We build and sell small automation cells to colleges, laboratories and light factories from a catalogue. Customers with a private 5G network want a self-driving transport vehicle and, beside its stop, a six-axis arm on a fixed pedestal that loads and unloads it.

1. The vehicle carries trays of 300 x 200 mm, 50 kg at most, on a flat top no higher than 320 mm.
2. It is at most 600 mm long and 350 mm wide, and turns round in a 700 mm aisle.
3. It travels at 1 m/s, indoors, over 3° ramps and 4 mm sills, and runs 6 hours on a 24 V battery. One person can change the battery without taking the bodywork off.
4. It takes its orders over 5G, with nothing sticking out that a tray could catch.
5. Fully laden and at full speed, it stops within 1 m of seeing a person, also down a ramp. A stop control is within reach at each end.
6. The arm handles 3 kg and reaches at least 500 mm from its shoulder axis to the tool's axis. It returns to a point within 0.2 mm, and doesn't fall when power fails.
7. Customers bring their own grippers: the tool face is ISO 9409-1-50-4-M6, with 24 V, 1 A beside it.
8. The arm runs from our existing control cabinet: 48 V DC, 8 A at most, CAN and a separate brake line.
9. The pedestal is fixed to concrete with M10 anchors, with the arm already on it.
10. The cell weighs no more than 75 kg, without cabinet and gripper.
11. We expect to sell 200 cells a year. This is a middle-priced product: cost matters, but not ahead of safety.
12. We are a robot assembler with a small machine and sheet-metal shop. Tooling money stretches to a few small, simple tools, and two fitters do all the assembly.

**Design reasoning**

**What the two machines must withstand**

The vehicle weighs 34 to 35 kg, so I take 84 kg laden. A 3° ramp pulls it back with 84 x 9.81 x sin 3° = 43 N. The harder cases are stopping it downhill, and keeping the driven wheels gripping on a sill.

For the arm, the worst case is 3 kg at full stretch. The deck's centre stands 482 mm from the pedestal's axis when docked, so I set the links at 244 and 235 mm and the wrist's offset at 89 mm: 568 mm from shoulder to tool axis.

**Turning in a 700 mm aisle**

Two driven wheels at mid-length, steered by their speed difference, turn the vehicle about its own centre. Over its bumpers it is 536 mm long and 316 mm wide, and sweeps a circle of about 585 mm. With the driven axle 180 mm toward one end, the far corners would sweep about 910 mm.

Four casters carry the corners. Six wheels on a rigid frame would leave the driven pair hanging when the casters stand on a sill. So each drive wheel shares a rocker with a caster: the pivot is 112 mm from the axle and 68 mm from the caster's swivel. Both rockers pivot at the same end, so left and right brake alike.

**Keeping grip for the brakes**

Each brake gives 4 Nm, or 4 / 0.07 = 57 N at the tyre. If a sill unloads a pivot, the rocker's own weight leaves about 34 N on the wheel, which grips only 20 N at a friction of 0.6. A coil spring therefore presses each rocker down. Its 2.3 mm wire gives about 3.96 N/mm; shortened from 84 to 50 mm it pushes 134 N, which is 134 x 63 / 112 = 75 N at the wheel. With 50 kg in the middle I estimate 169 N a wheel, or 101 N of grip. A much stronger spring would lift the empty vehicle off its casters.

The wheel is an aluminium hub with a TPU tyre moulded on. The tyre fills 24 holes in the rim, so torque doesn't rest on the bond alone. A 150 W motor with a 25:1 right-angle gearbox gives 8 Nm, or 114 N a wheel, ample for the ramp.

**Seeing people and stopping**

Both brakes slow 84 kg at 2 x 57 / 84 = 1.36 m/s². From 1 m/s that takes 0.37 m, plus 0.15 m of delay: 0.52 m. Down the ramp it takes 0.74 m. A safety radar at each end guards 0.9 m. Bumper contact alone would come too late, as the safety edge has only 10 mm of overtravel.

To dock, the radar must be muted. The relay allows this only for 0.22 m from a coded floor tag, and there holds the speed to 0.05 m/s, at which the edge stops the vehicle in 5.9 mm. Stop buttons sit in wells at both ends, 2 mm below the rim. In wells 22 mm deep instead of 30 they would stand 5 mm above the mat and catch a tray slid on from an end. Each well is 52 mm wide and open toward the end, which leaves 12 mm round the head for fingers. A stop opens the motor supply and the brake supply separately.

Magnetic floor tape guides the vehicle. Mapping by laser scanner would suit changing routes, but this one runs to a fixed stop.

**A load path that leaves the battery free**

The tray's load goes through a 3 mm aluminium hatch into a 4 mm steel frame, down four angle posts and into the chassis. Half of it bends each long side of the frame, 46 x 4 mm, with 245 x 288 / 8 / 123 = 72 MPa, of the steel's 235. If the bodywork carried it, the 1.5 mm shell would have to be stiffened. As it is, the shell lifts off once the hatch is out and four screws and its plugs are undone.

The chassis is one 4 mm sheet with four folds: a low floor for the battery and raised shelves over the casters. The battery, 206 x 90 mm in plan, lifts out through a 306 x 170 mm opening. Laser-cut, folded and welded steel needs no dedicated tool at 200 a year.

A steel shell blocks radio, so the four 5G antennas and the radars look out through ABS windows in the ends.

**An arm joint without backlash**

A planetary gearbox with 5 arcminutes of play would let the tool move 0.8 mm at 568 mm. I use strain-wave gears, 100:1, with frameless motors round a hollow shaft, and an absolute encoder that reads the output.

At full stretch the flange is about 600 mm from the shoulder. The load gives 3 x 9.81 x 0.60 = 18 Nm, and about 8.3 kg of moving arm at 0.31 m adds 25 Nm: 43 Nm in all. A 200 W motor at 3000 rpm gives 0.64 Nm; through the gear at 70 % that is 44 Nm. The elbow needs about 21 of its 24 Nm, and the first wrist joint about 5 of 7.7 Nm.

One joint size throughout would save parts. But three wrists at an estimated 1.8 kg instead of 1.0 kg add about 12 Nm at the shoulder, beyond its rating. So there are three sizes of one design: two large, one medium, three small.

A spring-driven pin locks each motor shaft when power fails. Its toothed star slips at 0.6 Nm in the large joints, so a stop at speed gives 86 Nm at most, of the 147 Nm that the gear bears.

**Castings, turned parts and small moulds**

The housings are A356 sand castings with bored seats; 200 to 600 a year of each size don't pay for dies. Link tubes, flanges and rear covers are turned from 6061. The caps need three small ABS moulds, with 2.5° of draft outside; the tyre needs a fourth mould. Radial M3 screws and a dowel close each seam, under a rubber band everywhere but at the tool.

**A pedestal that must be anchored**

Arm, load and pedestal, about 33 kg on a 310 mm plate, resist 33 x 9.81 x 0.155 = 50 Nm of tipping. A brake stop can put 86 Nm into the shoulder. Three M10 anchors inside the column must hold it and the arm's sideways jerk, 422 mm up; their pull has to be worked out. A covered opening lets a spanner in with the arm fitted. The column is aluminium: in steel it would weigh about 7 kg more and use up most of the mass allowance.

**Leads that turn with the joints**

Two power wires and a three-core lead run from board to board through the hollow shafts, whose smallest tube has a 9 mm bore. Saddles hold both ends of each twisting length, except in the column, where the socket's strain relief holds the lower end. The last axis turns endlessly, so it has a slip ring; a board in the tool flange makes the gripper's 24 V. In the vehicle, everything fixed to the shell except the antennas is wired through one plug, which with the four antenna plugs is reached through the hatch.

**Order of assembly and service**

1. Build each joint on the bench, then assemble the arm outward from the foot, threading the leads. Plug them in from above, and fit the caps last.
2. Weld the vehicle's frame, fit the two casters that are screwed to it, then each complete rocker on its two dowels.
3. Draw each spring down with its long screw; no spring press is needed.
4. Fit panels and wiring, lower the dressed shell, then battery, hatch and mat.

For a new battery, peel back the mat's corners and undo four hatch screws and two strap screws, and unplug the battery's leads.

**Check against the brief**

- Tray, 50 kg, height: met with the load's centre within 80 mm of the deck's middle, open beyond that; the mat is 339 x 235 mm, its top at 276 mm, the buttons at 273 mm.
- Size and turning: met; 536 x 316 mm, circle 585 mm.
- Speed: not shown. 820° a second on a 70 mm wheel gives 1.002 m/s, with no margin: 0.2 mm of squash or wear in the tyre uses it up, so the gearmotor must turn faster.
- Ramp: met on drive force. Sills and the ramp's crest: to be tested. Sills need a run-up of 0.2 m/s or more, and the shell beside the drive wheels is only 7 mm above the floor.
- Six hours: missed when driving without pause, otherwise to be tested. 24 x 20 / 6 = 80 W on average, and the control circuit alone may take 70 W. The battery must grow to suit the measured draw: each 5 Ah adds 24 x 5 / 6 = 20 W, but also about 1.3 kg to brake and lift, and a quarter of its 175 mm in height. Only about 60 mm is free under the hatch, so a second such step takes denser cells.
- Battery change: met; one person lifts its 5 kg out through the hatch.
- 5G: radio range to be tested.
- Nothing that a tray could catch: met. The antennas are inside, and the stop buttons end at 273 mm, 2 mm below the rim. A tray slid on from an end bridges their 52 mm wells and meets only the mat's edge, 1 mm high.
- Stopping: 0.74 m down a ramp by calculation, and an estimated 0.81 m if one wheel slides; to be tested.
- Stop controls: met, one at each end, while the tray lies on the mat. Pushed more than 59 mm toward an end, it begins to cover the button there, so a way to keep it on the mat has to be found.
- Arm: 568 mm met; 3 kg, gripper included, within the estimate with its centre at the flange, 43 of 44 Nm, but to be worked out again with the new brakes, as 0.2 kg more at the wrists, half a metre out, uses up that 1 Nm; a gripper that holds it further out must work closer in. Repeatability to be tested.
- Holding without power: met at rest by the locking pins, which hold 0.6 x 100 = 60 Nm at the shoulder against 43, after a sag of roughly 0.6° in a joint, plus any slip of the star, which has six teeth ahead of a 100:1 gear. Missed at full speed, where a pin may bend and let the arm fall.
- Tool face and supply: met; four M6 on a 50 mm circle, a 31.5 mm recess, and 48 x 0.6 = 29 W for the socket's 24 W.
- Cabinet: met only with shared power, and if the cabinet has a brake chopper, a delayed safety cut-off and enough current for the new brakes. The motors total 820 W and the cabinet gives 384 W, so they can't all run at their rating. A chopper, cut-off or brake current that ours lacks must be added.
- Anchoring with the arm on: met in layout, if the anchors are set in the floor first; the spanner's room is to be tested.
- Mass: about 65 of 75 kg, met by estimate, before the larger battery and new brakes.
- Cost, tooling and fitters' time: not costed, which must be done before release. The design needs four moulds and the patterns for four castings.

Weak spots, all still open:

- With the load at the rear and a pivot unloaded, one wheel slides in a stop. How much more spring the empty vehicle bears has to be worked out.
- An emergency stop backward briefly lifts the empty vehicle's front casters. A lower pivot has to be tried in the same sum.
- With 50 kg centred more than about 80 mm ahead of the deck's middle, an emergency stop makes the body nod, by an estimated 3.6° at most. The pivots must move outward, or customers must agree to load closer in, which they haven't yet.
- The arm's travel is limited only in software. A fault could swing it at someone, so a safety scanner must stop it before anyone comes within reach, yet let the vehicle dock; its fields, also behind the vehicle, have to be worked out.
- A locking pin that drops at full speed may bend, so pins and stars need inspection afterwards. Spring-applied friction brakes of the same slip torque must replace them; their room, weight and current have to be worked out.
- At 86 Nm a seam dowel alone would press on its groove with 2.2 kN over 6 mm² at most, so with 370 MPa or more. The aluminium yields at 276 MPa or less, so the dowel must be thickened or doubled. How far the screws share the load needs a test. They keep the seam from giving way: without the dowel, its eight M3 screws would take 2.2 / 8 = 0.28 kN each, about 55 MPa in shear.

Open points, none of them in the model that follows:

- Holding up the arm's release: brakes, scanner, seam dowels, the anchors' pull and whatever the cabinet lacks.
- Holding up the vehicle's release: the battery, the gearmotors' speed, the rockers and a way to keep the tray on the mat.
- Holding up both: the costing.

design.py (build123d, millimetres) builds the pieces and their assembly, and ends with product, the parts list, where each made piece names the folder of its shop programs. Its other words: bodies: what moves as one, the first standing still; joins: how the copies of a body hold; joints: a tree, each at 0 in the pose drawn; stops: copies that meet at the end of a range; couples: gears, screws, belts and cables; springs: their two ends; cables: drawn only; order: each copy with the way it comes from, and how far; show: about six seconds of the product at work; stands: false if it is held, hung or bolted down; mounted: what a wall, door or bench holds; carries: the load of its use; yearly: how many are made in a year; spec: the ratings, loads, sizes and flows of such a product; drives: what moves each axis; tools: tool points with their payload; tolerances: datums, sizes and fits that matter, by piece. Part 1 of 5:

FILE: design.py
"""A 5G transport vehicle and the six-axis pedestal arm that loads it."""

from dataclasses import dataclass
from functools import cache
from math import asin, atan2, copysign, cos, degrees, hypot, radians, sin, sqrt, tan

from build123d import *


# ---------------------------------------------------------------- shop standards
PITCH = {2: 0.4, 2.5: 0.45, 3: 0.5, 4: 0.7, 5: 0.8, 6: 1.0, 8: 1.25}  # ISO metric coarse
CLEAR = {2: 2.4, 2.5: 2.9, 3: 3.4, 4: 4.5, 5: 5.5, 6: 6.6, 8: 9, 10: 11}  # ISO 273 medium
SUNK_HEAD = 2.24  # ISO 10642 head, in diameters
SLIP = 0.02  # off a spigot's radius
PRESS = 0.015  # onto the radius of a pressed bush or pin
BEARING_FIT = 0.005  # onto the radius of a ground journal (k5) or a dowel (m6), and off that of a bored seat (N7)
NOSE_FIT = 0.01  # onto the radius of the ground nose that drives a wave generator (n5)
DOWEL_PLAY = 0.03  # onto the size of the hole or groove that a dowel slides into
DOWEL_GRIP = 0.02  # off the size of the hole in aluminium that alone holds a dowel
DOWEL_POSITION = 0.02  # the zone in which each hole of a pair of round dowels lies
SQUEEZE = 0.25  # by which a rubber ring is drawn into each face that it presses on
GLUE = 0.04  # bond line
LEAD = 0.3  # small lead-in
EDGE = 0.5  # lead-in of spigots and large bores
UP = (Align.CENTER, Align.CENTER, Align.MIN)
DOWN = (Align.CENTER, Align.CENTER, Align.MAX)

# ---------------------------------------------------------------- the arm's joints
# Each joint is drawn about its axis z, from the face that its output flange seats on; its side branch points along x.
COLLAR_WALL, SPIGOT_LENGTH, SPIGOT_WALL = 5, 8, 6
BAND_THICK, BAND_WIDTH, REBATE = 1, 8, 8.5
SEAM_SCREW_AT, SEAM_SCREW_SUNK = 4.25, 0.2  # radial M3 screws under the bands
SEAM_PIN_D, SEAM_PIN_LENGTH, SEAM_PIN_PROUD = 3, 8, 2  # a radial dowel in each spigot, which clocks the seam and carries its torque
SEAM_GROOVE_DEPTH, SEAM_GROOVE_LENGTH, SEAM_GROOVE_CORNER = 2.6, 6.5, 1.3  # for that dowel, inside each collar
MARK_D, MARK_DEPTH, MARK_POINT, MARK_AT = 4, 0.5, 118, 11.5  # the index dimples beside the elbow's two bands, each a drill's point
SEAL_RING_THICK, FLANGE_PLATE, RUNNING_GAP = 1.5, 3, 0.5
CROTCH_BLEND, RIM_SLANT = 4, 14
CAP_WALL, CAP_EDGE, CAP_OVERHANG, CAP_DRAFT, CAP_BEAD, CAP_BEAD_HEIGHT = 2.4, 4.5, 1, 2.5, 0.5, 3
CAP_SCREW_WELL, CAP_POST_WALL, CAP_SCREW_SEAT = 6, 1.4, 2.5
CHAMBER_WALL, BOSS_R, BOSS_INSET, BOSS_BLEND = 3.5, 3, 6, 6.5
CAST_STOCK, CORE_BLEND = 2, 2
WINDOW_LENGTH, WINDOW_WIDTH, WINDOW_RISE, WINDOW_SLEEVE = 16, 8, 4.5, 1.9  # cable way from the branch, and the length of its grommet
LEAD_SEAT_DEPTH, LEAD_SEAT_WIDTH, LEAD_SEAT_CORNER, LEAD_SEAT_MARGIN = 2, 23, 6.5, 1.5  # a flat inside the branch for grommet and saddle
GRIP_RISE, GRIP_EYE, GRIP_SIZE, GRIP_BOLTS, GRIP_THREAD = 8, 5, (4, 10.4), [(0, -7.5), (0, 7.5)], 5.5  # that saddle, above the branch's axis
CLAMP_BOLTS = 12  # in each clamp ring
ROLLER_Z, CLAMP_GAP = 7, 0.15  # the crossed-roller bearing stands proud of its seat, so that the clamp ring always bears on it
SHIM_THICK, ROLLER_NIP = 0.2, 0.02  # the shim under its inner ring is picked to the measured bearing, for this much squeeze
FLANGE_FLOOR, CLAMP_PLATE_THICK, CLAMP_RIM, FLEX_PILOT = 6, 4, 3, 0.6
FLEX_SCREWS, FLEX_PINS, FLEX_PIN_LENGTH, FLEX_PIN_PLAY = 6, 2, 12, 0.06
O_RING_CORD, O_RING_Z, O_RING_GROOVE, O_RING_GLAND = 1.5, 4.6, 2, 1.25
SPLINE_THICK, FLEX_BOSS_THICK, FLEX_WALL = 6, 6, 0.4
TUBE_GLUED, TUBE_WALL, V_RING_WIDTH, V_RING_LIP = 9, 0.5, 4.5, 3
SHOULDER, STATOR_SHOULDER, COVER_SPIGOT, COVER_SCALLOP = 1.5, 1.2, 3, 9.5
NOSE_FLAT, WAVE_WASHER_THICK, TOLERANCE_RING_THICK = 0.5, 0.7, 0.5
NUT_THICK, NUT_PITCH, NUT_RELIEF, NUT_RELIEF_DEPTH = 2.5, 0.5, 1.3, 0.35  # the nut that keeps the wave generator on the shaft
STAR_R, STAR_ROOT, STAR_TEETH, STAR_TOOTH, STAR_THICK, STAR_RISE = 16, 12.8, 6, 5, 4, 2
ENCODER_R, MOTOR_RING_THICK, OUTPUT_RING_THICK = 14.5, 3.5, 3
RING_SCREW_LENGTH, RING_SCREW_TIP, RING_SCREW_HOLE, RING_SCREW_ANGLE = 6, 0.5, 1.2, 180  # its cone seats in a hole of the cable tube
GUIDE_BORE_R, GUIDE_R, GUIDE_WIDTH = 8.5, 11.5, 4  # bearing 6703, which centres the code ring and its read head on each other
GUIDE_SHOULDER, GUIDE_LIP_THICK = 0.8, 1  # it is shut in between a lip of the cable plate and a shoulder of the code ring's hub
SOLENOID_ANGLE, SOLENOID_EARS, SOLENOID_EAR_THICK = 150, [(20, -9), (20, 9)], 1.5
STANDOFF_R, STANDOFF_ANGLES, LOWER_STANDOFF, UPPER_STANDOFF = 22, (90, 210, 330), 12, 9
MOTOR_LEAD_R, MOTOR_LEAD_ANGLE, MOTOR_LEAD_HOLE = 21, 231, 5
LEAD_SLOT, LEAD_SLOT_ANGLE = 3.5, 212  # from that hole to the rear cover's rim: the plugged lead is laid in sideways
BOARD_R, BOARD_BORE, BOARD_THICK, BOARD_SCALLOP, BOARD_SCALLOP_AT = 31.5, 17, 1.6, 9, 34.5
TRUNK_NOTCH_X, TRUNK_NOTCH, MOTOR_NOTCH_R = 26.5, 8, 3  # the leads rise through the board's edge to the sockets on top
PLUG_HEIGHT, PLUG_PITCH = 14.9, 2.5  # Molex Nano-Fit, mated
SIGNAL_PLUG_HEIGHT, SIGNAL_PLUG_PITCH, SIGNAL_PLUG_THICK = 7.3, 1.25, 4.25  # JST GH, mated
POWER_WIRE = 1.5  # 20 AWG (0.5 mm2) in FEP: Nano-Fit terminals take 20 AWG and 1.57 of insulation at most
SIGNAL_LEAD, TOOL_LEAD, BRAKE_LEAD, TRUNK_BEND = 1.8, 2, 1, 5.5
CABLE_PLATE_THICK, CABLE_PLATE_R, HEAD_THICK, HEAD_BOLTS_R = 3, 18.5, 2.5, 14.5
SADDLE_ANGLE, SADDLE_X, SADDLE_SIZE, SADDLE_EAR, SADDLE_EAR_THICK = 123, 14.5, (4, 14.5), (11, 10.5), 1.5
CLAMP_FACE, TRUNK_ARCH = ROLLER_Z + CLAMP_GAP, PLUG_HEIGHT + TRUNK_BEND


@dataclass(frozen=True)
class Size:
    """One of the three joint sizes."""

    name: str
    r: float  # barrel
    branch_r: float
    centre: float  # from the seat to the branch's axis
    branch: float  # from the joint's axis to the branch's face
    end: float  # from the seat to the barrel's end
    rim: float  # middle of the slanted rim, above the branch's axis
    crown: float  # top of the cap, above the branch's axis
    cap_angles: tuple
    seam_screws: int
    roller_r: float  # bore of the output bearing
    roller_section: float
    roller_width: float
    roller_ring: float
    roller_grams: int
    lip_r: float  # bore round the clamp ring
    clamp_bolts_r: float
    clamp_screw: float
    clamp_thread: float  # its depth in the housing
    flange_wall: float
    gear: int  # size of the strain-wave set
    ratio: int
    gear_z: float  # seat of the flexspline
    gear_length: float
    gear_grams: int
    gear_screws: int  # in the circular spline
    cup_r: float
    spline_r: float
    spline_bolts_r: float
    flex_bolts_r: float
    flex_screw: int
    nut_flats: int
    bearing: str
    journal_r: float
    bearing_r: float
    bearing_width: float
    stator_r: float
    stator_length: float
    rotor_r: float
    tube_r: float
    watts: int
    rpm: int

    bearing_seat_r = property(lambda j: j.bearing_r - BEARING_FIT)
    spigot_r = property(lambda j: j.branch_r - COLLAR_WALL)
    rebate_r = property(lambda j: j.branch_r - BAND_THICK)
    plate_r = property(lambda j: j.branch_r - SEAL_RING_THICK)
    seat_r = property(lambda j: j.roller_r + j.roller_section)
    roller_top = property(lambda j: ROLLER_Z + j.roller_width)
    shoulder_r = property(lambda j: max(j.spline_r, j.seat_r - j.roller_ring))
    shoulder_end = property(lambda j: j.roller_top + CLAMP_RIM + 2 * RUNNING_GAP)
    clamp_bolts = property(lambda j: circle_of(j.clamp_bolts_r, CLAMP_BOLTS, 180 / CLAMP_BOLTS))
    spline_bolts = property(lambda j: circle_of(j.spline_bolts_r, j.gear_screws))
    flex_bolts = property(lambda j: circle_of(j.flex_bolts_r, FLEX_SCREWS))
    flex_pins = property(lambda j: circle_of(j.flex_bolts_r, FLEX_PINS, 180 / FLEX_SCREWS))
    flex_boss_r = property(lambda j: j.flex_bolts_r + j.flex_screw)
    gland_r = property(lambda j: j.roller_r + j.roller_ring - 0.9)
    flange_top = property(lambda j: j.gear_z - CLAMP_PLATE_THICK)
    recess = property(lambda j: j.flange_top - FLANGE_FLOOR)
    tube_z = property(lambda j: j.gear_z - TUBE_GLUED)
    hub_r = property(lambda j: j.tube_r + 2)
    nose_r = property(lambda j: j.journal_r - 0.5)
    flat_at = property(lambda j: j.nose_r - NOSE_FLAT)
    chamber_r = property(lambda j: j.r - CHAMBER_WALL)
    boss_at = property(lambda j: j.r - BOSS_INSET)
    cover_bolts_r = property(lambda j: j.chamber_r - 3.2)
    cover_angles = property(lambda j: tuple(a - j.cap_angles[0] for a in j.cap_angles))
    web = property(lambda j: j.gear_z + j.gear_length)
    cam_top = property(lambda j: j.web - 1)
    cam = property(lambda j: j.cam_top - SPLINE_THICK)
    nut = property(lambda j: j.cam - NUT_THICK)
    nut_thread = property(lambda j: 2 * j.flat_at)
    front_bearing = property(lambda j: j.web + 2)
    web_top = property(lambda j: j.front_bearing + j.bearing_width)
    stator = property(lambda j: j.web_top + 2)
    rear_bearing = property(lambda j: j.stator + j.stator_length + 1)
    ledge = property(lambda j: j.rear_bearing + COVER_SPIGOT)
    cover_top = property(lambda j: j.rear_bearing + j.bearing_width + SHOULDER)
    window = property(lambda j: j.cover_top + WINDOW_RISE)
    star = property(lambda j: j.cover_top + STAR_RISE)
    board = property(lambda j: j.cover_top + LOWER_STANDOFF)
    board_top = property(lambda j: j.board + BOARD_THICK)
    cable_plate = property(lambda j: j.board_top + UPPER_STANDOFF)
    code_ring = property(lambda j: j.cable_plate - HEAD_THICK - RUNNING_GAP - OUTPUT_RING_THICK)
    tube_top = property(lambda j: j.cable_plate + CABLE_PLATE_THICK)
    guide_top = property(lambda j: j.tube_top - GUIDE_LIP_THICK)
    top = property(lambda j: j.centre + j.crown)

    def rim_z(j, x):
        return j.centre + j.rim + x * tan(radians(RIM_SLANT))


LARGE = Size("Large", r=45, branch_r=44, centre=58, branch=61, end=0.5, rim=37, crown=62, cap_angles=(45, 135, 225, 315), seam_screws=8,
             roller_r=30, roller_section=8, roller_width=8, roller_ring=3.4, roller_grams=85, lip_r=43.5, clamp_bolts_r=40.2, clamp_screw=2.5, clamp_thread=8, flange_wall=15,
             gear=20, ratio=100, gear_z=5, gear_length=33.5, gear_grams=280, gear_screws=12, cup_r=25, spline_r=35, spline_bolts_r=31, flex_bolts_r=13.5, flex_screw=4, nut_flats=24,
             bearing="6804", journal_r=10, bearing_r=16, bearing_width=7, stator_r=35, stator_length=22, rotor_r=18, tube_r=7.5, watts=200, rpm=3000)
MEDIUM = Size("Medium", r=40, branch_r=38.5, centre=47.5, branch=54, end=0.5, rim=34, crown=57, cap_angles=(60, 180, 300), seam_screws=6,
              roller_r=25, roller_section=8, roller_width=8, roller_ring=3.4, roller_grams=75, lip_r=38.5, clamp_bolts_r=35.2, clamp_screw=2.5, clamp_thread=8, flange_wall=6,
              gear=17, ratio=100, gear_z=10, gear_length=19, gear_grams=140, gear_screws=8, cup_r=21, spline_r=30, spline_bolts_r=27, flex_bolts_r=12, flex_screw=4, nut_flats=22,
              bearing="6803", journal_r=8.5, bearing_r=13, bearing_width=5, stator_r=30, stator_length=18, rotor_r=15.5, tube_r=6, watts=120, rpm=3000)
SMALL = Size("Small", r=36.5, branch_r=35, centre=43.5, branch=45.5, end=3.5, rim=32, crown=56, cap_angles=(60, 180, 300), seam_screws=6,
             roller_r=25, roller_section=5.5, roller_width=5, roller_ring=2.4, roller_grams=34, lip_r=35.1, clamp_bolts_r=32.5, clamp_screw=2, clamp_thread=6, flange_wall=6,
             gear=14, ratio=100, gear_z=10, gear_length=17, gear_grams=97, gear_screws=6, cup_r=17.5, spline_r=25, spline_bolts_r=22, flex_bolts_r=10, flex_screw=3, nut_flats=19,
             bearing="6802", journal_r=7.5, bearing_r=12, bearing_width=5, stator_r=25, stator_length=15, rotor_r=13, tube_r=5, watts=100, rpm=6000)

# ---------------------------------------------------------------- the arm's links and pedestal
PEDESTAL_AT = (-652, 15)
FLOOR_PLATE, FLOOR_PLATE_THICK = 310, 20
ANCHOR_R, ANCHORS, ANCHOR = 34, 3, 10  # M10 floor anchors inside the column
COLUMN_R, COLUMN_TOP = 62.5, 280
COLUMN_BORE, COLUMN_SCREWS = 95, 6  # M8 from under the plate
SERVICE_Z, SERVICE_FLAT, SERVICE_OPENING = 80, 55, (44, 80, 8)  # at the back of the column, for a spanner on the anchors' nuts
SERVICE_COVER, SERVICE_COVER_THICK, SERVICE_BOLTS = (56, 102, 4), 3, (30, 92)  # it carries the arm's socket
FOOT_R, FOOT_HEIGHT, FOOT_SKIRT, FOOT_NECK, FOOT_FLANGE = 64, 84, 17, 70, 11
FOOT_BOLTS_R, FOOT_POCKET_AT, FOOT_POCKET_R, FOOT_POCKET_FLARE = 55, 59, 11.5, 8
FOOT_PINS, FOOT_PIN_D, FOOT_PIN_DEPTH, FOOT_PIN_SUNK, FOOT_SLOT = [(-10, -55), (-10, 55)], 5, 4, 6.5, 7
UPPER_ARM, FOREARM, ELBOW_OFFSET, TOOL_OFFSET = 244, 235, 100, 82
UPPER_TUBE_R, UPPER_TUBE_BORE, FOREARM_TUBE_R, FOREARM_TUBE_BORE = 31.5, 55, 29, 52
FLARE_ANGLE, FLARE_BLEND = 35, 16
BEND_RISE, BEND_WALL = 50, 7
BEND_DROP = ELBOW_OFFSET - MEDIUM.centre
UPPER_TUBE_LENGTH = UPPER_ARM - LARGE.branch - MEDIUM.branch
FOREARM_TUBE_LENGTH = FOREARM - BEND_RISE - SMALL.branch
TOOL_R, TOOL_LENGTH, TOOL_ROOM = 33.5, TOOL_OFFSET - SMALL.centre, 22
TOOL_FACE_R, TOOL_FACE_PROUD, TOOL_BOLTS_R, TOOL_RECESS_R, TOOL_RECESS_DEPTH = 31.5, 6.5, 25, 15.75, 6.2  # ISO 9409-1-50-4-M6
TOOL_PIN_D, TOOL_THREAD_DEPTH = 6, 8
TOOL_HOLLOW_R, TOOL_HOLLOW = 19, 29
TOOL_BOARD_R, TOOL_BOARD_BOLTS_R, TOOL_BOARD_OUTLET = 27, 23, 10
TOOL_SOCKET_Z, TOOL_SOCKET_ANGLE, TOOL_SOCKET_THREAD = -14, 10, 8
BASE_TURN, UPPER_ARM_LEAN, FOREARM_LEAN, TOOL_DIP = 4, 46, 52, 30
ELBOW_LIMIT = 160

# ---------------------------------------------------------------- the vehicle's body
HALF_LENGTH, HALF_WIDTH, SKIRT_Z, DECK_Z = 242, 152, 20, 275
END_R, CORNER_R, SHELL_THICK, DECK_THICK = 560, 18, 1.5, 3
CORNER_FLAT = 2  # between the bow and each corner
SHELL_SEAM, SHELL_SEAM_X = 0.2, -75  # welded and ground flush
HATCH_LENGTH, HATCH_WIDTH, HATCH_CORNER, HATCH_GAP = 340, 236, 6, 0.6
MAT_THICK, MAT_MARGIN = 1, 0.5  # the hatch's non-slip facing
HATCH_SCREW_INSET, HATCH_SCREW_SUNK = 12, 0.2  # under the mat's corners
AXLE_Z, LOBE_R, LOBE_BLEND = 70, 63, 10
RING_AXES, HUB_COVER_AXES, DISC_THICK = (50.5, 44), (40, 35), 2.5
HUB_HOLE, HUB_MAGNETS, MAGNET_D, MAGNET_THICK = 50, (-32, 32), 6, 1.5
HUB_TIP = 20  # below this the shell is open behind the hub cover, so that a finger's 13 N tips it out
CHEVRON_TIPS, CHEVRON_RUN, CHEVRON_RISE, CHEVRON_SLOT = (131, 175), 28, 24, 4.5
FILTER_X, FILTER_SIZE = 139, (86, 64, 3)
LIGHT_BAND_Z, LIGHT_BAND_HEIGHT, LIGHT_BAND_THICK = 117, 13, 1.2
CORNER_LAMP_Z, CORNER_LAMP_LENGTH, CORNER_LAMP_WIDTH, CORNER_LAMP_ANGLE = 187, 64, 7, -35
WELL_X, WELL_R, WELL_Z, WELL_FLOOR_THICK = 223, 26, 245, 2
STOP_HEAD_R, STOP_HEAD_TOP = 14, 273  # below the rim, so that a tray slides over it
BUTTON_Y, BUTTON_Z, PANEL_THREAD, PANEL_HOLE = 112, 244, 16, 16.2
SWITCH_Y, SWITCH_Z = 60, 232  # main switch and charge socket on the far end
PANE_WIDTH, PANE_Z, PANE_HEIGHT, PANE_LAP, PANE_GASKET, PANE_THICK = 240, 66, 38, 6, 3, 2
BUMPER_Z, BUMPER_HEIGHT, CARRIER_THICK, SAFETY_EDGE_THICK = 36, 18, 8, 18
BUMPER_SCREWS = (-110, 0, 110)  # along the bow
END_CENTRE = HALF_LENGTH - END_R
BUMPER_ANGLE = degrees(asin(HALF_WIDTH / (END_R + CARRIER_THICK / 2)))

# ---------------------------------------------------------------- the vehicle's chassis, all of it
CHASSIS_THICK, CHASSIS_BEND, FLOOR_Z, SHELF_Z, RISER_X = 4, 4, 18, 78, 128
CHASSIS_X, CHASSIS_Y, CHASSIS_CORNER, FLOOR_Y, RISER_Y, RISER_RELIEF = 212, 146, 10, 111, 83, 6
FLOOR_X, SHELF_X = 133, 122  # beside the risers the floor runs on under the rockers' toes, and the shelves run back under the posts
FLOOR_TOP, SHELF_TOP = FLOOR_Z + CHASSIS_THICK, SHELF_Z + CHASSIS_THICK
STRUT_Y, STRUT_NOSE, STRUT_LOW, STRUT_HIGH, STRUT_GAP = 50.5, 228, 24, 40, 0.5  # they lead a blow on the bumper into the chassis
STRUT_ARCH = [(140, STRUT_LOW), (156, 56), (198, 56), (222, STRUT_LOW)]  # keeps their steel from the tape sensor
POST_X, POST_Y, POST, POST_WALL = 144, 100, 20, 4  # angle 20 x 20 x 4
FRAME_SIZE, FRAME_OPENING, FRAME_OPENING_X = (380, 262), (306, 170), -9  # the hatch bears on 8 or more all round; the opening reaches the gateway's plugs
FRAME_Z = DECK_Z - DECK_THICK - CHASSIS_THICK
LUG_X, LUG_Y, LUG_SIZE = 194, 139, (18, 18.5)
CASTER_X, CASTER_Y, CASTER_Z, CASTER_TRAIL, CASTER_WHEEL_R = 180, 100, 66, 18, 25  # for sills up to 5 high, taken at 0.2 m/s or more
CASTER_PLATE, CASTER_PLATE_CORNER, CASTER_PLATE_THICK, CASTER_BOLTS = 56, 6, 3, 42
WHEEL_R, WHEEL_WIDTH, WHEEL_Y, TYRE_THICK, WHEEL_DISH, WHEEL_DISH_R = 70, 32, 114, 7, 10, 52
TYRE_KEY_WIDTH, TYRE_KEY_DEPTH = 4, 1.5
TYRE_STUDS, TYRE_STUD_D, TYRE_STUD_DEPTH, TYRE_STUD_INSET = 12, 6, 3, 7  # two staggered rows of holes in the rim, which the tyre fills: 0.6 MPa on their walls at 16 N m
AXLE_R, KEY_SIDE, KEY_LENGTH, KEYWAY_TO = 7, 5, 16, 9.3  # DIN 6885 A 5 x 5
# Each swing arm is a rocker with a drive wheel at one end and a caster at the other, and both pivot at the same end of the vehicle, so left and right
# brake alike. The body stands between the rear casters and the pivots, and a drive wheel takes its share of any load. A preloaded spring between
# the chassis and each arm presses the wheel down as well, so it keeps its grip when a load at the rear or a step in the floor unloads its pivot.
SWING_Y, SWING_THICK, SWING_HALF, SWING_NOSE, TOE_REACH, TOE_DROP = 104, 6, 32, 150, 20, 16.5
SHOE_HEEL, SHOE_NECK, SHOE_TAIL = 108, 136, 20
PIVOT_X, PIVOT_Z, PIVOT_R = 112, 40, 6
SPRING_X, SPRING_Y, SPRING_Z = 49, 86, 48  # where a drive spring stands on its arm's lug, between gearbox and pivot block
SPRING_WIRE, SPRING_R, SPRING_COILS, SPRING_FREE, SPRING_FITTED = 2.3, 10, 13, 84, 50
ARM_LUG_WIDTH, ARM_LUG_HOLE, ARM_LUG_TAB, TAB_PLAY = 24, 14, (12, 5), 0.25  # its tab lies in a slot of the arm
ROD_STEM_R, ROD_STEM, ROD_GUIDE_R, ROD_HEAD_R, ROD_HEAD = 5.5, 34, 7, 10.5, 3  # the guide rod in that spring
ROD_SCREW, ROD_SCREW_LENGTH, ROD_BORE_R, ROD_BORE_DEPTH = 6, 45, 4, 61
GEARBOX_SIDE, GEARBOX_DEPTH, GEARBOX_BOLTS, GEARBOX_PILOT_R, MOTOR_R, MOTOR_LENGTH = 64, 54, 48, 18, 28, 130
BLOCK_SIZE, BLOCK_BORE_X, BLOCK_ROWS, BLOCK_BOLT_Y, BLOCK_PIN_D, BLOCK_PIN_SUNK = (60, 40, 32), 18, (-23, 3), 13, 5, 6.5
BLOCK_CLOCK_HOLE = 5.1  # the dowel by the pivot places the block on the chassis; the other, in this drilled hole, only squares it
BUSH_R, BUSH_FLANGE_R, BUSH_FLANGE, BUSH_LENGTH = 8, 11, 2, 14
BATTERY_SIZE, BATTERY_SHEET, BATTERY_PLAY = (206, 90, 175), 1.5, 0.7
BATTERY_TRAY_LENGTH, BATTERY_TRAY_HEIGHT, BUFFER_R, BUFFER_HEIGHT, BUFFER_Z = 190, 24, 15, 24, 56
STRAP_WIDTH, STRAP_THICK, PILLAR_AT, PILLAR_R = 20, 6, (92, -54), 5  # the strap lies aslant under the hatch
PAD_LENGTH, PAD_THICK, PAD_SQUEEZE = 150, 6, 2  # foam under the strap
PANEL_SIZE, PANEL_Z, PANEL_THICK, PANEL_BOLTS_Z = (220, 160), 177, 5, (-70, 70)
MAIN_BOARD_SIZE, MAIN_BOARD_BOLTS, MAIN_BOARD_STANDOFF, MAIN_BOARD_AT = (130, 90), (122, 82), 10, (0, 30)
RAIL_AT, RAIL_LENGTH, RAIL_BOLTS = (-30, -37), 100, (-40, 40)  # EN 60715 rail 35 x 7.5
JUNCTION_SIZE, JUNCTION_X, JUNCTION_Z = (50, 54, 16), 80, 215
BLOCK_Y, CASTER_PAD_THICK = SWING_Y - BUSH_FLANGE - BLOCK_SIZE[1] / 2 - 0.1, SHELF_Z - CASTER_Z


@dataclass(frozen=True)
class Unit:
    """A bought electrical unit with a screw ear on each side."""

    size: tuple
    at: tuple = (0, 0)

    ears = property(lambda u: [(side * (u.size[0] / 2 + 6), 0) for side in (-1, 1)])
    bolts = property(lambda u: [(u.at[0] + x, u.at[1] + y) for x, y in u.ears])


EAR_THICK = 2
DRIVER, CONTACTOR = Unit((130, 70, 35), (0, 43)), Unit((36, 50, 48), (58, -37))
GATEWAY, CONTROLLER = Unit((180, 140, 45), (0, -8)), Unit((130, 90, 30), (0, 20))
RADAR, TAPE_SENSOR, DOCK_SENSOR = Unit((64, 60, 30)), Unit((76, 18, 20)), Unit((26, 48, 18))
RADAR_X, RADAR_LEAD, SENSOR_HOLE = 200, (0, -20), 10
TAPE_SENSOR_X, TAPE_SENSOR_DROP, TAPE_SENSOR_LEAD = 182, 45, (-28, 46)  # it hangs on brass standoffs, its face 13 above the floor and below all steel
DOCK_SENSOR_AT, DOCK_SENSOR_LEAD = (24, 37), (0, 13)  # on the near riser, its face 13 above the floor
CREEP = 50  # mm/s that the safety relay allows while a radar is muted


# ================================================================ drawing aids
def polar(r, angle):
    return r * cos(radians(angle)), r * sin(radians(angle))


def circle_of(r, count, start=0):
    return [polar(r, start + 360 * k / count) for k in range(count)]


def corners_of(length, width):
    return [(x * length / 2, y * width / 2) for x in (-1, 1) for y in (-1, 1)]


def section(points):
    """Half section of a turned piece. A point is (r, z), (r, z, chamfer) or (r, z, 0, blend radius)."""
    with BuildSketch() as half:
        Polygon(*[p[:2] for p in points], align=None)
        for r, z, *edge in (p for p in points if len(p) > 2):
            corner = half.vertices().sort_by_distance((r, z, 0))[0]
            chamfer(corner, edge[0]) if edge[0] else fillet(corner, edge[1])
    return Plane.XZ * half.sketch


def ring(inner, outer, bottom, top, edge=0):
    """Section of a plain ring."""
    return [(r, z, edge) if edge and r else (r, z) for r, z in ((inner, bottom), (outer, bottom), (outer, top), (inner, top))]


def drill_point(d):
    return d / 2 / tan(radians(70))


def blind_thread(d, depth):
    """Section of a blind tapped hole with its drilled run-out, down from z = 0."""
    core, bottom = (d - PITCH[d]) / 2, -depth - 3 * PITCH[d]
    return [(0, 0), (0, bottom - drill_point(2 * core)), (core, bottom), (core, -depth), (d / 2, -depth), (d / 2, 0)]


@cache
def tapped(d, depth):
    with BuildPart() as hole:
        revolve(section(blind_thread(d, depth)), Axis.Z)
    return hole.part


@cache
def countersunk(d, depth, sunk=0):
    """A clearance hole for an ISO 10642 screw whose head lies so far under the face."""
    head = SUNK_HEAD * d / 2 + sunk
    with BuildPart() as hole:
        revolve(section([(0, 0), (0, -depth), (CLEAR[d] / 2, -depth), (CLEAR[d] / 2, CLEAR[d] / 2 - head), (head, 0)]), Axis.Z)
    return hole.part


def on_face(points, z, down=False):
    """Places on a level face, their z pointing out of it."""
    return [Pos(x, y, z) * Rot(180 if down else 0, 0, 0) for x, y in points]


def round_seam(j, r, z=-SEAM_SCREW_AT):
    """Places of a seam's radial screws, their z pointing outward."""
    return [Rot(0, 0, 360 * (k + 0.5) / j.seam_screws) * Pos(r, 0, z) * Rot(0, 90, 0) for k in range(j.seam_screws)]


def branch_face(j):
    return Pos(j.branch, 0, j.centre) * Rot(0, 90, 0)


def on_lead_seat(j, z):
    """A place on the flat inside the branch, its z pointing out of the branch."""
    return Pos(j.r - LEAD_SEAT_DEPTH, 0, z) * Rot(0, 90, 0)


def lead_seat_outline(j):
    """As seen into the branch, about its axis."""
    with BuildSketch() as seat:
        RectangleRounded(j.window + WINDOW_WIDTH / 2 + LEAD_SEAT_MARGIN - j.centre, LEAD_SEAT_WIDTH, LEAD_SEAT_CORNER, align=(Align.MAX, Align.CENTER))
    return seat.sketch


def grip_bolts(j, height=0):
    return [on_lead_seat(j, j.centre + GRIP_RISE) * place for place in on_face(GRIP_BOLTS, height)]


def rim_plane(j):
    return Plane(Pos(0, 0, j.rim_z(0)) * Rot(0, -RIM_SLANT, 0))


def seam_pin_place(j, proud=0):
    """Where a seam's dowel leaves its spigot, z pointing outward."""
    return Pos(-j.spigot_r - proud, 0, -SEAM_SCREW_AT) * Rot(0, -90, 0)


def seam_groove(j):
    with BuildSketch() as groove:
        with Locations((-j.spigot_r, 0)):
            RectangleRounded(2 * SEAM_GROOVE_DEPTH, SEAM_PIN_D + DOWEL_PLAY, SEAM_GROOVE_CORNER)
    return groove.sketch


def mark_place(angle):
    return Rot(0, 0, angle) * Pos(MEDIUM.branch_r, 0, -MARK_AT) * Rot(0, 90, 0)


def drilled(d, depth):
    """A shallow hole with the drill's point, down from z = 0."""
    return make_turned((0, -depth - d / 2 / tan(radians(MARK_POINT / 2))), (d / 2, -depth), (d / 2, 3), (0, 3))


def index_mark():
    return drilled(MARK_D, MARK_DEPTH)


@cache
def collar_cuts(j):
    """What is cut from a cast collar: its face, the bore for a spigot, the dowel's groove, the band's rebate and the screw holes."""
    with BuildPart() as cuts:
        revolve(section([(0, -REBATE), (j.spigot_r, -REBATE), (j.spigot_r, -EDGE), (j.spigot_r + EDGE, 0), (j.rebate_r, 0), (j.rebate_r, -REBATE),
                         (j.rebate_r + 7, -REBATE), (j.rebate_r + 7, 5), (0, 5)]), Axis.Z)
        extrude(seam_groove(j), amount=SEAM_GROOVE_LENGTH, dir=(0, 0, -1))
        with Locations(round_seam(j, j.rebate_r)):
            add(countersunk(3, COLLAR_WALL, SEAM_SCREW_SUNK))
    return cuts.part


@cache
def spigot_holes(j, wall=SPIGOT_WALL):
    """The tapped holes for a seam's screws, which are blind in a thick wall, and the reamed one for its dowel."""
    with BuildPart() as holes:
        with Locations(round_seam(j, j.spigot_r)):
            add(tapped(3, SPIGOT_WALL + 2)) if wall > SPIGOT_WALL else Cylinder(1.5, wall + 1, align=DOWN)
        with Locations(seam_pin_place(j)):
            Cylinder((SEAM_PIN_D - DOWEL_GRIP) / 2, SPIGOT_WALL + 1, align=DOWN)
    return holes.part


# ================================================================ made pieces of a joint
@cache
def housing_body(j):
    """The cast outside: a barrel and its branch, blended, with stock on the three ends."""
    with BuildPart() as body:
        with Locations((0, 0, j.end - CAST_STOCK - 6)):
            Cylinder(j.r, j.rim_z(j.r) - j.end + 2 * CAST_STOCK + 12, align=UP, rotation=(0, 0, 180))
        with Locations(Pos(0, 0, j.centre) * Rot(0, 90, 0)):
            Cylinder(j.branch_r, j.branch + CAST_STOCK + 6, align=UP)
        fillet([e for e in body.edges() if e.geom_type not in (GeomType.LINE, GeomType.CIRCLE)], CROTCH_BLEND)
    return body.part


@cache
def branch_room(j):
    """The cored hollow of the branch, down to the barrel's wall."""
    with BuildPart() as room:
        with Locations(Pos(0, 0, j.centre) * Rot(0, 90, 0)):
            Cylinder(j.spigot_r - CAST_STOCK, j.branch + CAST_STOCK, align=UP)
        Cylinder(j.r - EDGE, 2 * j.top, mode=Mode.SUBTRACT, rotation=(0, 0, 180))
        fillet([e for e in room.edges() if e.geom_type not in (GeomType.LINE, GeomType.CIRCLE)], CORE_BLEND)
    return room.part


def housing_bore(j):
    """Section of the bores, from the output end: lip, output bearing, gear, web, shaft bearing, stator."""
    below, above = j.end - 12, j.top
    room = [(j.shoulder_r, j.shoulder_end), (j.spline_r, j.shoulder_end, LEAD)] * (j.shoulder_r > j.spline_r)  # for the inner ring and the clamp plate's rim
    return [(0, below), (j.r + 1, below), (j.r + 1, j.end), (j.lip_r, j.end), (j.lip_r, CLAMP_FACE), (j.seat_r, CLAMP_FACE, LEAD), (j.seat_r, j.roller_top),
            (j.shoulder_r, j.roller_top, LEAD), *room, (j.spline_r, j.web), (j.bearing_r - SHOULDER, j.web), (j.bearing_r - SHOULDER, j.front_bearing),
            (j.bearing_seat_r, j.front_bearing), (j.bearing_seat_r, j.web_top, LEAD), (j.stator_r - STATOR_SHOULDER, j.web_top), (j.stator_r - STATOR_SHOULDER, j.stator),
            (j.stator_r, j.stator), (j.stator_r, j.ledge - LEAD), (j.stator_r + LEAD, j.ledge), (j.stator_r + LEAD, above), (0, above)]


def chamber_outline(j):
    """The room for brake and board, between the bosses of the cap's screws."""
    with BuildSketch() as chamber:
        Circle(j.chamber_r)
        with Locations([Rot(0, 0, a) * Pos(j.boss_at, 0) for a in j.cap_angles]):
            Circle(BOSS_R, mode=Mode.SUBTRACT)
        fillet([v for v in chamber.vertices() if hypot(v.X, v.Y) > j.chamber_r - 0.01 and abs(v.Y) > 0.01], BOSS_BLEND)
    return chamber.sketch


def cap_screw_places(j):
    """x, y and the height of the rim at each screw of the cap."""
    return [(x, y, j.rim_z(x)) for x, y in (polar(j.boss_at, a) for a in j.cap_angles)]


@cache
def make_housing(j):
    with BuildPart() as housing:
        add(housing_body(j))
        split(bisect_by=rim_plane(j), keep=Keep.BOTTOM)
        add(branch_room(j), mode=Mode.SUBTRACT)
        with Locations(branch_face(j)):
            add(collar_cuts(j), mode=Mode.SUBTRACT)
            Cylinder(j.r + 2, 20, align=UP, mode=Mode.SUBTRACT)
        revolve(section(housing_bore(j)), Axis.Z, mode=Mode.SUBTRACT)
        extrude(Pos(0, 0, j.ledge) * chamber_outline(j), amount=j.crown, dir=(0, 0, 1), mode=Mode.SUBTRACT)
        seat = on_lead_seat(j, j.centre) * lead_seat_outline(j)
        extrude(seat, amount=LEAD_SEAT_DEPTH / 2, dir=(-1, 0, 0))
        extrude(seat, amount=LEAD_SEAT_DEPTH, dir=(1, 0, 0), mode=Mode.SUBTRACT)
        with BuildSketch(Plane.YZ.offset(j.chamber_r - 2)):  # cable window
            with Locations((0, j.window)):
                SlotOverall(WINDOW_LENGTH, WINDOW_WIDTH)
        extrude(amount=CHAMBER_WALL + 3, mode=Mode.SUBTRACT)
        with Locations(grip_bolts(j)):
            add(tapped(2, GRIP_THREAD), mode=Mode.SUBTRACT)
        with Locations(on_face(j.clamp_bolts, CLAMP_FACE, down=True)):
            add(tapped(j.clamp_screw, j.clamp_thread), mode=Mode.SUBTRACT)
        with Locations(on_face(j.spline_bolts, j.web)):
            Cylinder(1.5, j.web_top - j.web, align=UP, mode=Mode.SUBTRACT)
        with Locations(on_face([polar(j.cover_bolts_r, a) for a in j.cover_angles], j.ledge)):
            add(tapped(3, 8), mode=Mode.SUBTRACT)
        with Locations([(x, y, z + 1) for x, y, z in cap_screw_places(j)]):
            add(tapped(3, 10), mode=Mode.SUBTRACT)
        if j is MEDIUM:
            with Locations(branch_face(j) * mark_place(180)):
                add(index_mark(), mode=Mode.SUBTRACT)
    return housing.part


def cap_section(j, inset=0):
    low = j.rim_z(-j.r) - 2
    r = j.r + CAP_OVERHANG - inset
    return [(0, low), (r, low), (r - (j.top - inset - low) * tan(radians(CAP_DRAFT)), j.top - inset, 0, CAP_EDGE - inset), (0, j.top - inset)]


def cap_well_section(j, z, grown=0):
    """A screw's well in the cap, or the post round it; it widens toward the crown."""
    floor, r = (z + CAP_SCREW_SEAT, CAP_SCREW_WELL / 2) if not grown else (z - 3, CAP_SCREW_WELL / 2 + grown)
    return [(0, floor), (r, floor), (r + (j.top + 1 - floor) * tan(radians(0.6)), j.top + 1), (0, j.top + 1)]


@cache
def cap_room(j):
    with BuildPart() as room:
        revolve(section(cap_section(j, CAP_WALL)), Axis.Z)
        for (x, y, z), angle in zip(cap_screw_places(j), j.cap_angles):
            post = CAP_SCREW_WELL / 2 + CAP_POST_WALL
            for height in (z - 3, j.top):  # each post runs into the wall
                with BuildSketch(Plane.XY.offset(height)):
                    with Locations(Pos(x, y) * Rot(0, 0, angle) * Pos(5, 0)):
                        SlotCenterToCenter(10, 2 * (post + (height - z) * tan(radians(0.6))))
            loft(ruled=True, mode=Mode.SUBTRACT)
    return room.part


@cache
def cap_wells(j):
    with BuildPart() as wells:
        for x, y, z in cap_screw_places(j):
            revolve(Pos(x, y) * section(cap_well_section(j, z)), Axis((x, y, 0), (0, 0, 1)))
            with Locations((x, y, z + CAP_SCREW_SEAT)):
                Cylinder(CLEAR[3] / 2, CAP_SCREW_SEAT + 1, align=DOWN)
    return wells.part


@cache
def cap_body(j):
    """The cap's outside, with the bead along its slanted rim."""
    with BuildPart() as body:
        revolve(section(cap_section(j, -CAP_BEAD)), Axis.Z)
        split(bisect_by=rim_plane(j).offset(CAP_BEAD_HEIGHT), keep=Keep.BOTTOM)
        revolve(section(cap_section(j)), Axis.Z)
    return body.part


@cache
def make_cap(j):
    with BuildPart() as cap:
        add(cap_body(j))
        split(bisect_by=rim_plane(j), keep=Keep.TOP)
        add(cap_room(j), mode=Mode.SUBTRACT)
        add(cap_wells(j), mode=Mode.SUBTRACT)
    return cap.part


SHIM_Z = ROLLER_Z - SHIM_THICK + ROLLER_NIP


def flange_section(j):
    neck, spigot, mouth, pocket = j.gland_r + O_RING_GLAND - 0.2, j.spigot_r - SLIP, j.spigot_r - j.flange_wall, j.roller_r + 0.2
    groove = O_RING_Z - O_RING_GROOVE / 2, O_RING_Z + O_RING_GROOVE / 2
    return [(mouth, -SPIGOT_LENGTH, EDGE), (spigot, -SPIGOT_LENGTH, EDGE), (spigot, 0), (j.plate_r, 0, LEAD), (j.plate_r, FLANGE_PLATE, LEAD),
            (neck, FLANGE_PLATE), (neck, groove[0]), (j.gland_r, groove[0]), (j.gland_r, groove[1]), (neck, groove[1]), (neck, SHIM_Z, LEAD),
            (pocket, SHIM_Z), (pocket, j.flange_top), (j.hub_r, j.flange_top, EDGE), (j.hub_r, j.recess), (mouth, j.recess)]


@cache
def make_output_flange(j):
    with BuildPart() as flange:
        revolve(section(flange_section(j)), Axis.Z)
        with Locations(j.flex_bolts):
            Hole(CLEAR[j.flex_screw] / 2)
        with Locations(j.flex_pins):
            Hole((j.flex_screw + DOWEL_PLAY) / 2)
        add(spigot_holes(j, j.flange_wall), mode=Mode.SUBTRACT)
    return flange.part


def clamp_ring_section(j):
    return ring(j.gland_r + O_RING_GLAND, j.lip_r - 0.1, FLANGE_PLATE + RUNNING_GAP, ROLLER_Z, LEAD)


@cache
def make_clamp_ring(j):
    with BuildPart() as clamp:
        revolve(section(clamp_ring_section(j)), Axis.Z)
        with Locations(on_face(j.clamp_bolts, FLANGE_PLATE + RUNNING_GAP, down=True)):
            add(countersunk(j.clamp_screw, 5), mode=Mode.SUBTRACT)
    return clamp.part


def clamp_plate_section(j):
    """A dish: its recess centres the flexspline, its wall the output bearing and its hub the flange, and its bore holds the cable tube."""
    hub, rim, dish, cable = j.hub_r - SLIP, j.roller_r + j.roller_ring - 0.4, j.roller_r - CLAMP_RIM, j.tube_r - TUBE_WALL
    top, floor, pilot = j.roller_top + CLAMP_RIM, j.gear_z + FLEX_PILOT, j.flex_boss_r + SLIP
    return [(cable, j.recess), (hub, j.recess, EDGE), (hub, j.flange_top), (j.roller_r, j.flange_top, EDGE), (j.roller_r, j.roller_top), (rim, j.roller_top),
            (rim, top, LEAD), (dish, top, EDGE), (dish, floor), (pilot, floor, LEAD), (pilot, j.gear_z), (j.tube_r + GLUE, j.gear_z, LEAD), (j.tube_r + GLUE, j.tube_z), (cable, j.tube_z)]

@cache
def make_clamp_plate(j):
    with BuildPart() as plate:
        revolve(section(clamp_plate_section(j)), Axis.Z)
        with Locations(j.flex_bolts):
            Hole(CLEAR[j.flex_screw] / 2)
        with Locations(j.flex_pins):
            Hole((j.flex_screw - DOWEL_GRIP) / 2)
    return plate.part


def shaft_section(j, stock=0):
    """stock: what the lathe leaves on nose, journals and tail for the grinder. The pole ring is a light fit on the tail, and is pushed on by its steel hub."""
    nose, journal, tail = j.nose_r + NOSE_FIT + stock, j.journal_r + BEARING_FIT + stock, j.nose_r + BEARING_FIT + stock
    seat, bore = j.journal_r + SHOULDER, j.tube_r + RUNNING_GAP
    relief, start, end = j.flat_at - NUT_RELIEF_DEPTH, j.cam + NUT_RELIEF, j.star + STAR_THICK + MOTOR_RING_THICK
    return [(bore, j.nut, LEAD), (j.flat_at, j.nut, NUT_RELIEF_DEPTH), (j.flat_at, j.cam), (relief, j.cam), (relief, start),
            (nose, start, LEAD), (nose, j.cam_top), (journal, j.web), (journal, j.web_top), (seat, j.web_top, LEAD),
            (seat, j.web_top + 1), (seat + 2, j.web_top + 1, LEAD), (seat + 2, j.stator + 1, LEAD), (seat, j.stator + 1), (seat, j.rear_bearing, LEAD),
            (journal, j.rear_bearing), (journal, j.star - 1), (tail, j.star), (tail, end, LEAD), (bore, end, LEAD)]


@cache
def make_motor_shaft(j):
    with BuildPart() as shaft:
        revolve(section(shaft_section(j)), Axis.Z)
        with Locations((j.flat_at, 0, j.cam_top)):  # the flat that drives the wave generator
            Box(j.nose_r, j.nose_r, SPLINE_THICK, align=(Align.MIN, Align.CENTER, Align.MAX), mode=Mode.SUBTRACT)
    return shaft.part


@cache
def make_cam_nut(j):
    """Set to 3 N m, it clamps wave generator, spacer and front bearing to the shaft's shoulder with 800 N or more; the gear pulls with 86 N at most."""
    with BuildPart() as nut:
        with BuildSketch(Plane.XY.offset(j.nut)):
            RegularPolygon(j.nut_flats / 2, 6, major_radius=False)
            Circle(j.nut_thread / 2, mode=Mode.SUBTRACT)
        extrude(amount=NUT_THICK)
    return nut.part


def rear_cover_section(j):
    """The rear bearing slides into it against a wave washer, which takes up the stack's tolerances."""
    rim, spigot, seat, floor = j.chamber_r - EDGE, j.stator_r - SLIP, j.bearing_r + SLIP, j.rear_bearing + j.bearing_width + WAVE_WASHER_THICK
    return [(seat, j.rear_bearing, LEAD), (spigot, j.rear_bearing, EDGE), (spigot, j.ledge), (rim, j.ledge, LEAD), (rim, j.cover_top, LEAD),
            (j.bearing_r - SHOULDER, j.cover_top, LEAD), (j.bearing_r - SHOULDER, floor), (seat, floor)]


STANDOFF_PLACES, HEAD_SCREWS = [polar(STANDOFF_R, a) for a in STANDOFF_ANGLES], circle_of(HEAD_BOLTS_R, 2, 30)
MOTOR_LEAD_AT, SADDLE_BOLT = polar(MOTOR_LEAD_R, MOTOR_LEAD_ANGLE), Rot(0, 0, SADDLE_ANGLE) * Pos(SADDLE_EAR)
SOLENOID_BOLTS = [polar(hypot(x, y), SOLENOID_ANGLE + degrees(atan2(y, x))) for x, y in SOLENOID_EARS]


def lead_slot():
    with BuildSketch() as slot:
        with Locations(Pos(MOTOR_LEAD_AT) * Rot(0, 0, LEAD_SLOT_ANGLE) * Pos(12, 0)):
            SlotCenterToCenter(24, LEAD_SLOT)
    return slot.sketch


@cache
def make_rear_cover(j):
    with BuildPart() as cover:
        revolve(section(rear_cover_section(j)), Axis.Z)
        with Locations([polar(j.r, a) for a in j.cap_angles]):
            Cylinder(COVER_SCALLOP, 2 * j.top, mode=Mode.SUBTRACT)
        for places, d in (([polar(j.cover_bolts_r, a) for a in j.cover_angles], CLEAR[3]), (STANDOFF_PLACES, 3), (SOLENOID_BOLTS, 2), ([MOTOR_LEAD_AT], MOTOR_LEAD_HOLE)):
            with Locations(places):
                Cylinder(d / 2, 2 * j.top, mode=Mode.SUBTRACT)
        extrude(lead_slot(), amount=j.top, dir=(0, 0, 1), mode=Mode.SUBTRACT)
    return cover.part


@cache
def make_brake_star(j):
    with BuildPart() as star:
        with BuildSketch():
            with PolarLocations(STAR_R / 2, STAR_TEETH):
                Rectangle(STAR_R + 2, STAR_TOOTH)
            Circle(STAR_R, mode=Mode.INTERSECT)
            Circle(STAR_ROOT)
            Circle(j.nose_r + TOLERANCE_RING_THICK, mode=Mode.SUBTRACT)
        extrude(amount=STAR_THICK)
    return star.part


def ring_screw_place(j, r):
    return Pos(r, 0, j.code_ring + OUTPUT_RING_THICK / 2) * Rot(0, 90, 0)


@cache
def make_cable_tube(j):
    with BuildPart() as tube:
        revolve(section(ring(j.tube_r - TUBE_WALL, j.tube_r, j.tube_z, j.tube_top)), Axis.Z)
        with Locations(ring_screw_place(j, j.tube_r)):
            Cylinder(RING_SCREW_HOLE / 2, 4 * TUBE_WALL, mode=Mode.SUBTRACT)
    return tube.part


def drive_board_outline():
    with BuildSketch() as outline:
        Circle(BOARD_R)
        with Locations([polar(BOARD_SCALLOP_AT, a) for a in SMALL.cap_angles]):
            Circle(BOARD_SCALLOP, mode=Mode.SUBTRACT)
        Circle(BOARD_BORE / 2, mode=Mode.SUBTRACT)
        with Locations((TRUNK_NOTCH_X + TRUNK_NOTCH, 0)):
            RectangleRounded(2 * TRUNK_NOTCH, TRUNK_NOTCH, 1.5, mode=Mode.SUBTRACT)
        with Locations(polar(BOARD_R, MOTOR_LEAD_ANGLE)):
            Circle(MOTOR_NOTCH_R, mode=Mode.SUBTRACT)
    return outline.sketch


# The sockets on top of the drive board: piece, middle of the pins, and the way that the body lies. One that a joint doesn't use carries an empty plug
DRIVE_PLUGS = {"shaft power": ("Power plug", polar(23.5, 134), 134), "shaft signals": ("Signal plug", polar(25, 112), 112),
               "branch power": ("Power plug", polar(23.5, 45), 309), "branch signals": ("Signal plug", polar(23, 19), 19), "motor": ("Motor plug", polar(21, 270), 270),
               "brake": ("Brake plug", polar(26.7, 155), 158), "tool": ("Tool plug", (22.3, -2.7), 0)}


@cache
def make_drive_board():
    with BuildPart() as board:
        extrude(drive_board_outline(), amount=BOARD_THICK)
        with Locations(STANDOFF_PLACES):
            Hole(1.6)
    return board.part


@cache
def make_cable_plate():
    with BuildPart() as plate:
        with BuildSketch():
            Circle(CABLE_PLATE_R)
            for angle in STANDOFF_ANGLES:
                with Locations(polar(STANDOFF_R / 2, angle)):
                    SlotCenterToCenter(STANDOFF_R, 9, rotation=angle)
        extrude(amount=CABLE_PLATE_THICK)
        Hole(GUIDE_R - GUIDE_SHOULDER)
        Cylinder(GUIDE_R - BEARING_FIT, CABLE_PLATE_THICK - GUIDE_LIP_THICK, align=UP, mode=Mode.SUBTRACT)
        for places, d in ((STANDOFF_PLACES, CLEAR[3]), (HEAD_SCREWS, CLEAR[2]), ([SADDLE_BOLT], 2)):
            with Locations(places):
                Hole(d / 2)
    return plate.part


@cache
def make_band(j):
    with BuildPart() as band:
        revolve(section(ring(j.rebate_r - SQUEEZE, j.branch_r, -REBATE, BAND_WIDTH - REBATE)), Axis.Z)
    return band.part


@cache
def make_seal_ring(j):
    """Between a collar and its link tube; 3.5 long, it is squeezed to 3."""
    with BuildPart() as seal:
        revolve(section(ring(j.plate_r - SQUEEZE, j.branch_r, -SQUEEZE, FLANGE_PLATE + SQUEEZE)), Axis.Z)
    return seal.part


@cache
def make_wrist_ring():
    """Covers the edge of a wrist's output flange, and runs clear of the housing; the O-ring behind it seals."""
    with BuildPart() as cover:
        revolve(section(ring(SMALL.plate_r - 2 * SQUEEZE, SMALL.branch_r, 0, FLANGE_PLATE)), Axis.Z)
    return cover.part


# ================================================================ links and pedestal
FOOT_BOLTS, COLUMN_BOLTS = circle_of(FOOT_BOLTS_R, 4, 45), circle_of(FOOT_BOLTS_R, COLUMN_SCREWS)
SERVICE_PLACE = Pos(0, SERVICE_FLAT, SERVICE_Z) * Rot(-90, 0, 0)
ARM_SOCKET_PLACE = SERVICE_PLACE * Pos(0, 0, SERVICE_COVER_THICK)
ANCHOR_HOLES = circle_of(ANCHOR_R, ANCHORS, 90)


@cache
def make_floor_plate():
    with BuildPart() as plate:
        with BuildSketch():
            RectangleRounded(FLOOR_PLATE, FLOOR_PLATE, 2)
        extrude(amount=FLOOR_PLATE_THICK)
        with Locations(ANCHOR_HOLES):
            Hole(CLEAR[ANCHOR] / 2)
        with Locations(on_face(COLUMN_BOLTS, 0, down=True)):
            add(countersunk(8, FLOOR_PLATE_THICK, EDGE), mode=Mode.SUBTRACT)
    return plate.part


def column_section():
    return ring(COLUMN_BORE / 2, COLUMN_R, FLOOR_PLATE_THICK, COLUMN_TOP)


@cache
def make_column():
    with BuildPart() as column:
        revolve(section(column_section()), Axis.Z)
        with Locations(on_face(FOOT_BOLTS, COLUMN_TOP)):
            add(tapped(6, 16), mode=Mode.SUBTRACT)
        with Locations(on_face(FOOT_PINS, COLUMN_TOP)):
            Cylinder(FOOT_PIN_D / 2, FOOT_PIN_SUNK + 1, align=DOWN, mode=Mode.SUBTRACT)
        with Locations(on_face(COLUMN_BOLTS, FLOOR_PLATE_THICK, down=True)):
            add(tapped(8, 18), mode=Mode.SUBTRACT)
        with Locations(SERVICE_PLACE):
            Box(COLUMN_R, SERVICE_COVER[1] + 2, COLUMN_R, align=UP, mode=Mode.SUBTRACT)
            with Locations(corners_of(*SERVICE_BOLTS)):
                Cylinder(2, COLUMN_R / 2, align=DOWN, mode=Mode.SUBTRACT)
        with BuildSketch(Plane(SERVICE_PLACE)):
            RectangleRounded(*SERVICE_OPENING)
        extrude(amount=-COLUMN_R / 2, mode=Mode.SUBTRACT)
    return column.part


@cache
def make_service_cover():
    with BuildPart() as cover:
        with BuildSketch():
            RectangleRounded(*SERVICE_COVER)
            Circle(PANEL_HOLE / 2, mode=Mode.SUBTRACT)
            with Locations(corners_of(*SERVICE_BOLTS)):
                Circle(CLEAR[4] / 2, mode=Mode.SUBTRACT)
        extrude(amount=SERVICE_COVER_THICK)
    return cover.part


def foot_section():
    j, seat = LARGE, FOOT_HEIGHT - REBATE
    return [(43, 0, 1), (FOOT_R, 0, 0, 3), (FOOT_R, FOOT_SKIRT, 0, 30), (j.branch_r, FOOT_NECK, 0, 20), (j.branch_r, seat), (j.rebate_r, seat), (j.rebate_r, FOOT_HEIGHT),
            (j.spigot_r, FOOT_HEIGHT, EDGE), (j.spigot_r, seat), (j.spigot_r - 1, seat), (j.spigot_r - 1, 55), (43, 30)]


def foot_pocket():
    """A screw pocket that opens along x."""
    x, y, _ = Vector(FOOT_POCKET_AT, 0) + Vector(polar(FOOT_POCKET_R, 90 + FOOT_POCKET_FLARE))
    far = polar(25, FOOT_POCKET_FLARE)
    with BuildSketch() as pocket:
        with BuildLine():
            ThreePointArc((x, y), (FOOT_POCKET_AT - FOOT_POCKET_R, 0), (x, -y))
            Polyline((x, -y), (x + far[0], -y - far[1]), (x + far[0], y + far[1]), (x, y))
        make_face()
    return pocket.sketch


@cache
def make_foot():
    with BuildPart() as foot:
        revolve(section(foot_section()), Axis.Z)
        for k in range(4):
            extrude(Pos(0, 0, FOOT_FLANGE) * Rot(0, 0, 45 + 90 * k) * foot_pocket(), amount=FOOT_HEIGHT, dir=(0, 0, 1), mode=Mode.SUBTRACT)
        with Locations(FOOT_BOLTS):
            Cylinder(CLEAR[6] / 2, FOOT_FLANGE, align=UP, mode=Mode.SUBTRACT)
        with BuildSketch():  # a hole and a slot for the pins
            with Locations(FOOT_PINS[0]):
                Circle(FOOT_PIN_D / 2 + SLIP)
            with Locations(FOOT_PINS[1]):
                SlotOverall(FOOT_SLOT, FOOT_PIN_D + 2 * SLIP, rotation=90)
        extrude(amount=FOOT_PIN_DEPTH, mode=Mode.SUBTRACT)
        with Locations(round_seam(LARGE, LARGE.rebate_r, FOOT_HEIGHT - SEAM_SCREW_AT)):
            add(countersunk(3, COLLAR_WALL, SEAM_SCREW_SUNK), mode=Mode.SUBTRACT)
        extrude(Pos(0, 0, FOOT_HEIGHT) * seam_groove(LARGE), amount=SEAM_GROOVE_LENGTH, dir=(0, 0, -1), mode=Mode.SUBTRACT)
    return foot.part


def tube_end(j, waist, sealed):
    """The outside of a link tube from its tip to its waist: spigot, seat of the seal ring, flare."""
    land = (FLANGE_PLATE if sealed else 0) + 1.5
    seat = [(j.plate_r, 0), (j.plate_r, FLANGE_PLATE), (j.branch_r, FLANGE_PLATE)] if sealed else [(j.branch_r, 0)]
    return [(j.spigot_r - SLIP, -SPIGOT_LENGTH, EDGE), (j.spigot_r - SLIP, 0), *seat, (j.branch_r, land),
            (waist, land + (j.branch_r - waist) / tan(radians(FLARE_ANGLE)), 0, FLARE_BLEND)]


def from_far_end(points, length):
    return [(r, length - z, *edge) for r, z, *edge in reversed(points)]


def upper_tube_section():
    bore, mouth = UPPER_TUBE_BORE / 2, LARGE.spigot_r - SPIGOT_WALL
    return [*tube_end(LARGE, UPPER_TUBE_R, True), *from_far_end(tube_end(MEDIUM, UPPER_TUBE_R, False), UPPER_TUBE_LENGTH),
            (bore, UPPER_TUBE_LENGTH + SPIGOT_LENGTH, EDGE), (bore, 18), (mouth, 10), (mouth, -SPIGOT_LENGTH, EDGE)]


def forearm_tube_section():
    end = [(FOREARM_TUBE_BORE / 2, -SPIGOT_LENGTH, EDGE), *tube_end(SMALL, FOREARM_TUBE_R, True)]
    return [*end, *from_far_end(end, FOREARM_TUBE_LENGTH)]


UPPER_TUBE_END, FOREARM_TUBE_END = Pos(0, 0, UPPER_TUBE_LENGTH) * Rot(180, 0, 0), Pos(0, 0, FOREARM_TUBE_LENGTH) * Rot(0, 180, 0)


@cache
def make_upper_arm_tube():
    with BuildPart() as tube:
        revolve(section(upper_tube_section()), Axis.Z)
        add([spigot_holes(LARGE), UPPER_TUBE_END * spigot_holes(MEDIUM)], mode=Mode.SUBTRACT)
    return tube.part


@cache
def make_forearm_tube():
    with BuildPart() as tube:
        revolve(section(forearm_tube_section()), Axis.Z)
        add([spigot_holes(SMALL), FOREARM_TUBE_END * spigot_holes(SMALL)], mode=Mode.SUBTRACT)
    return tube.part
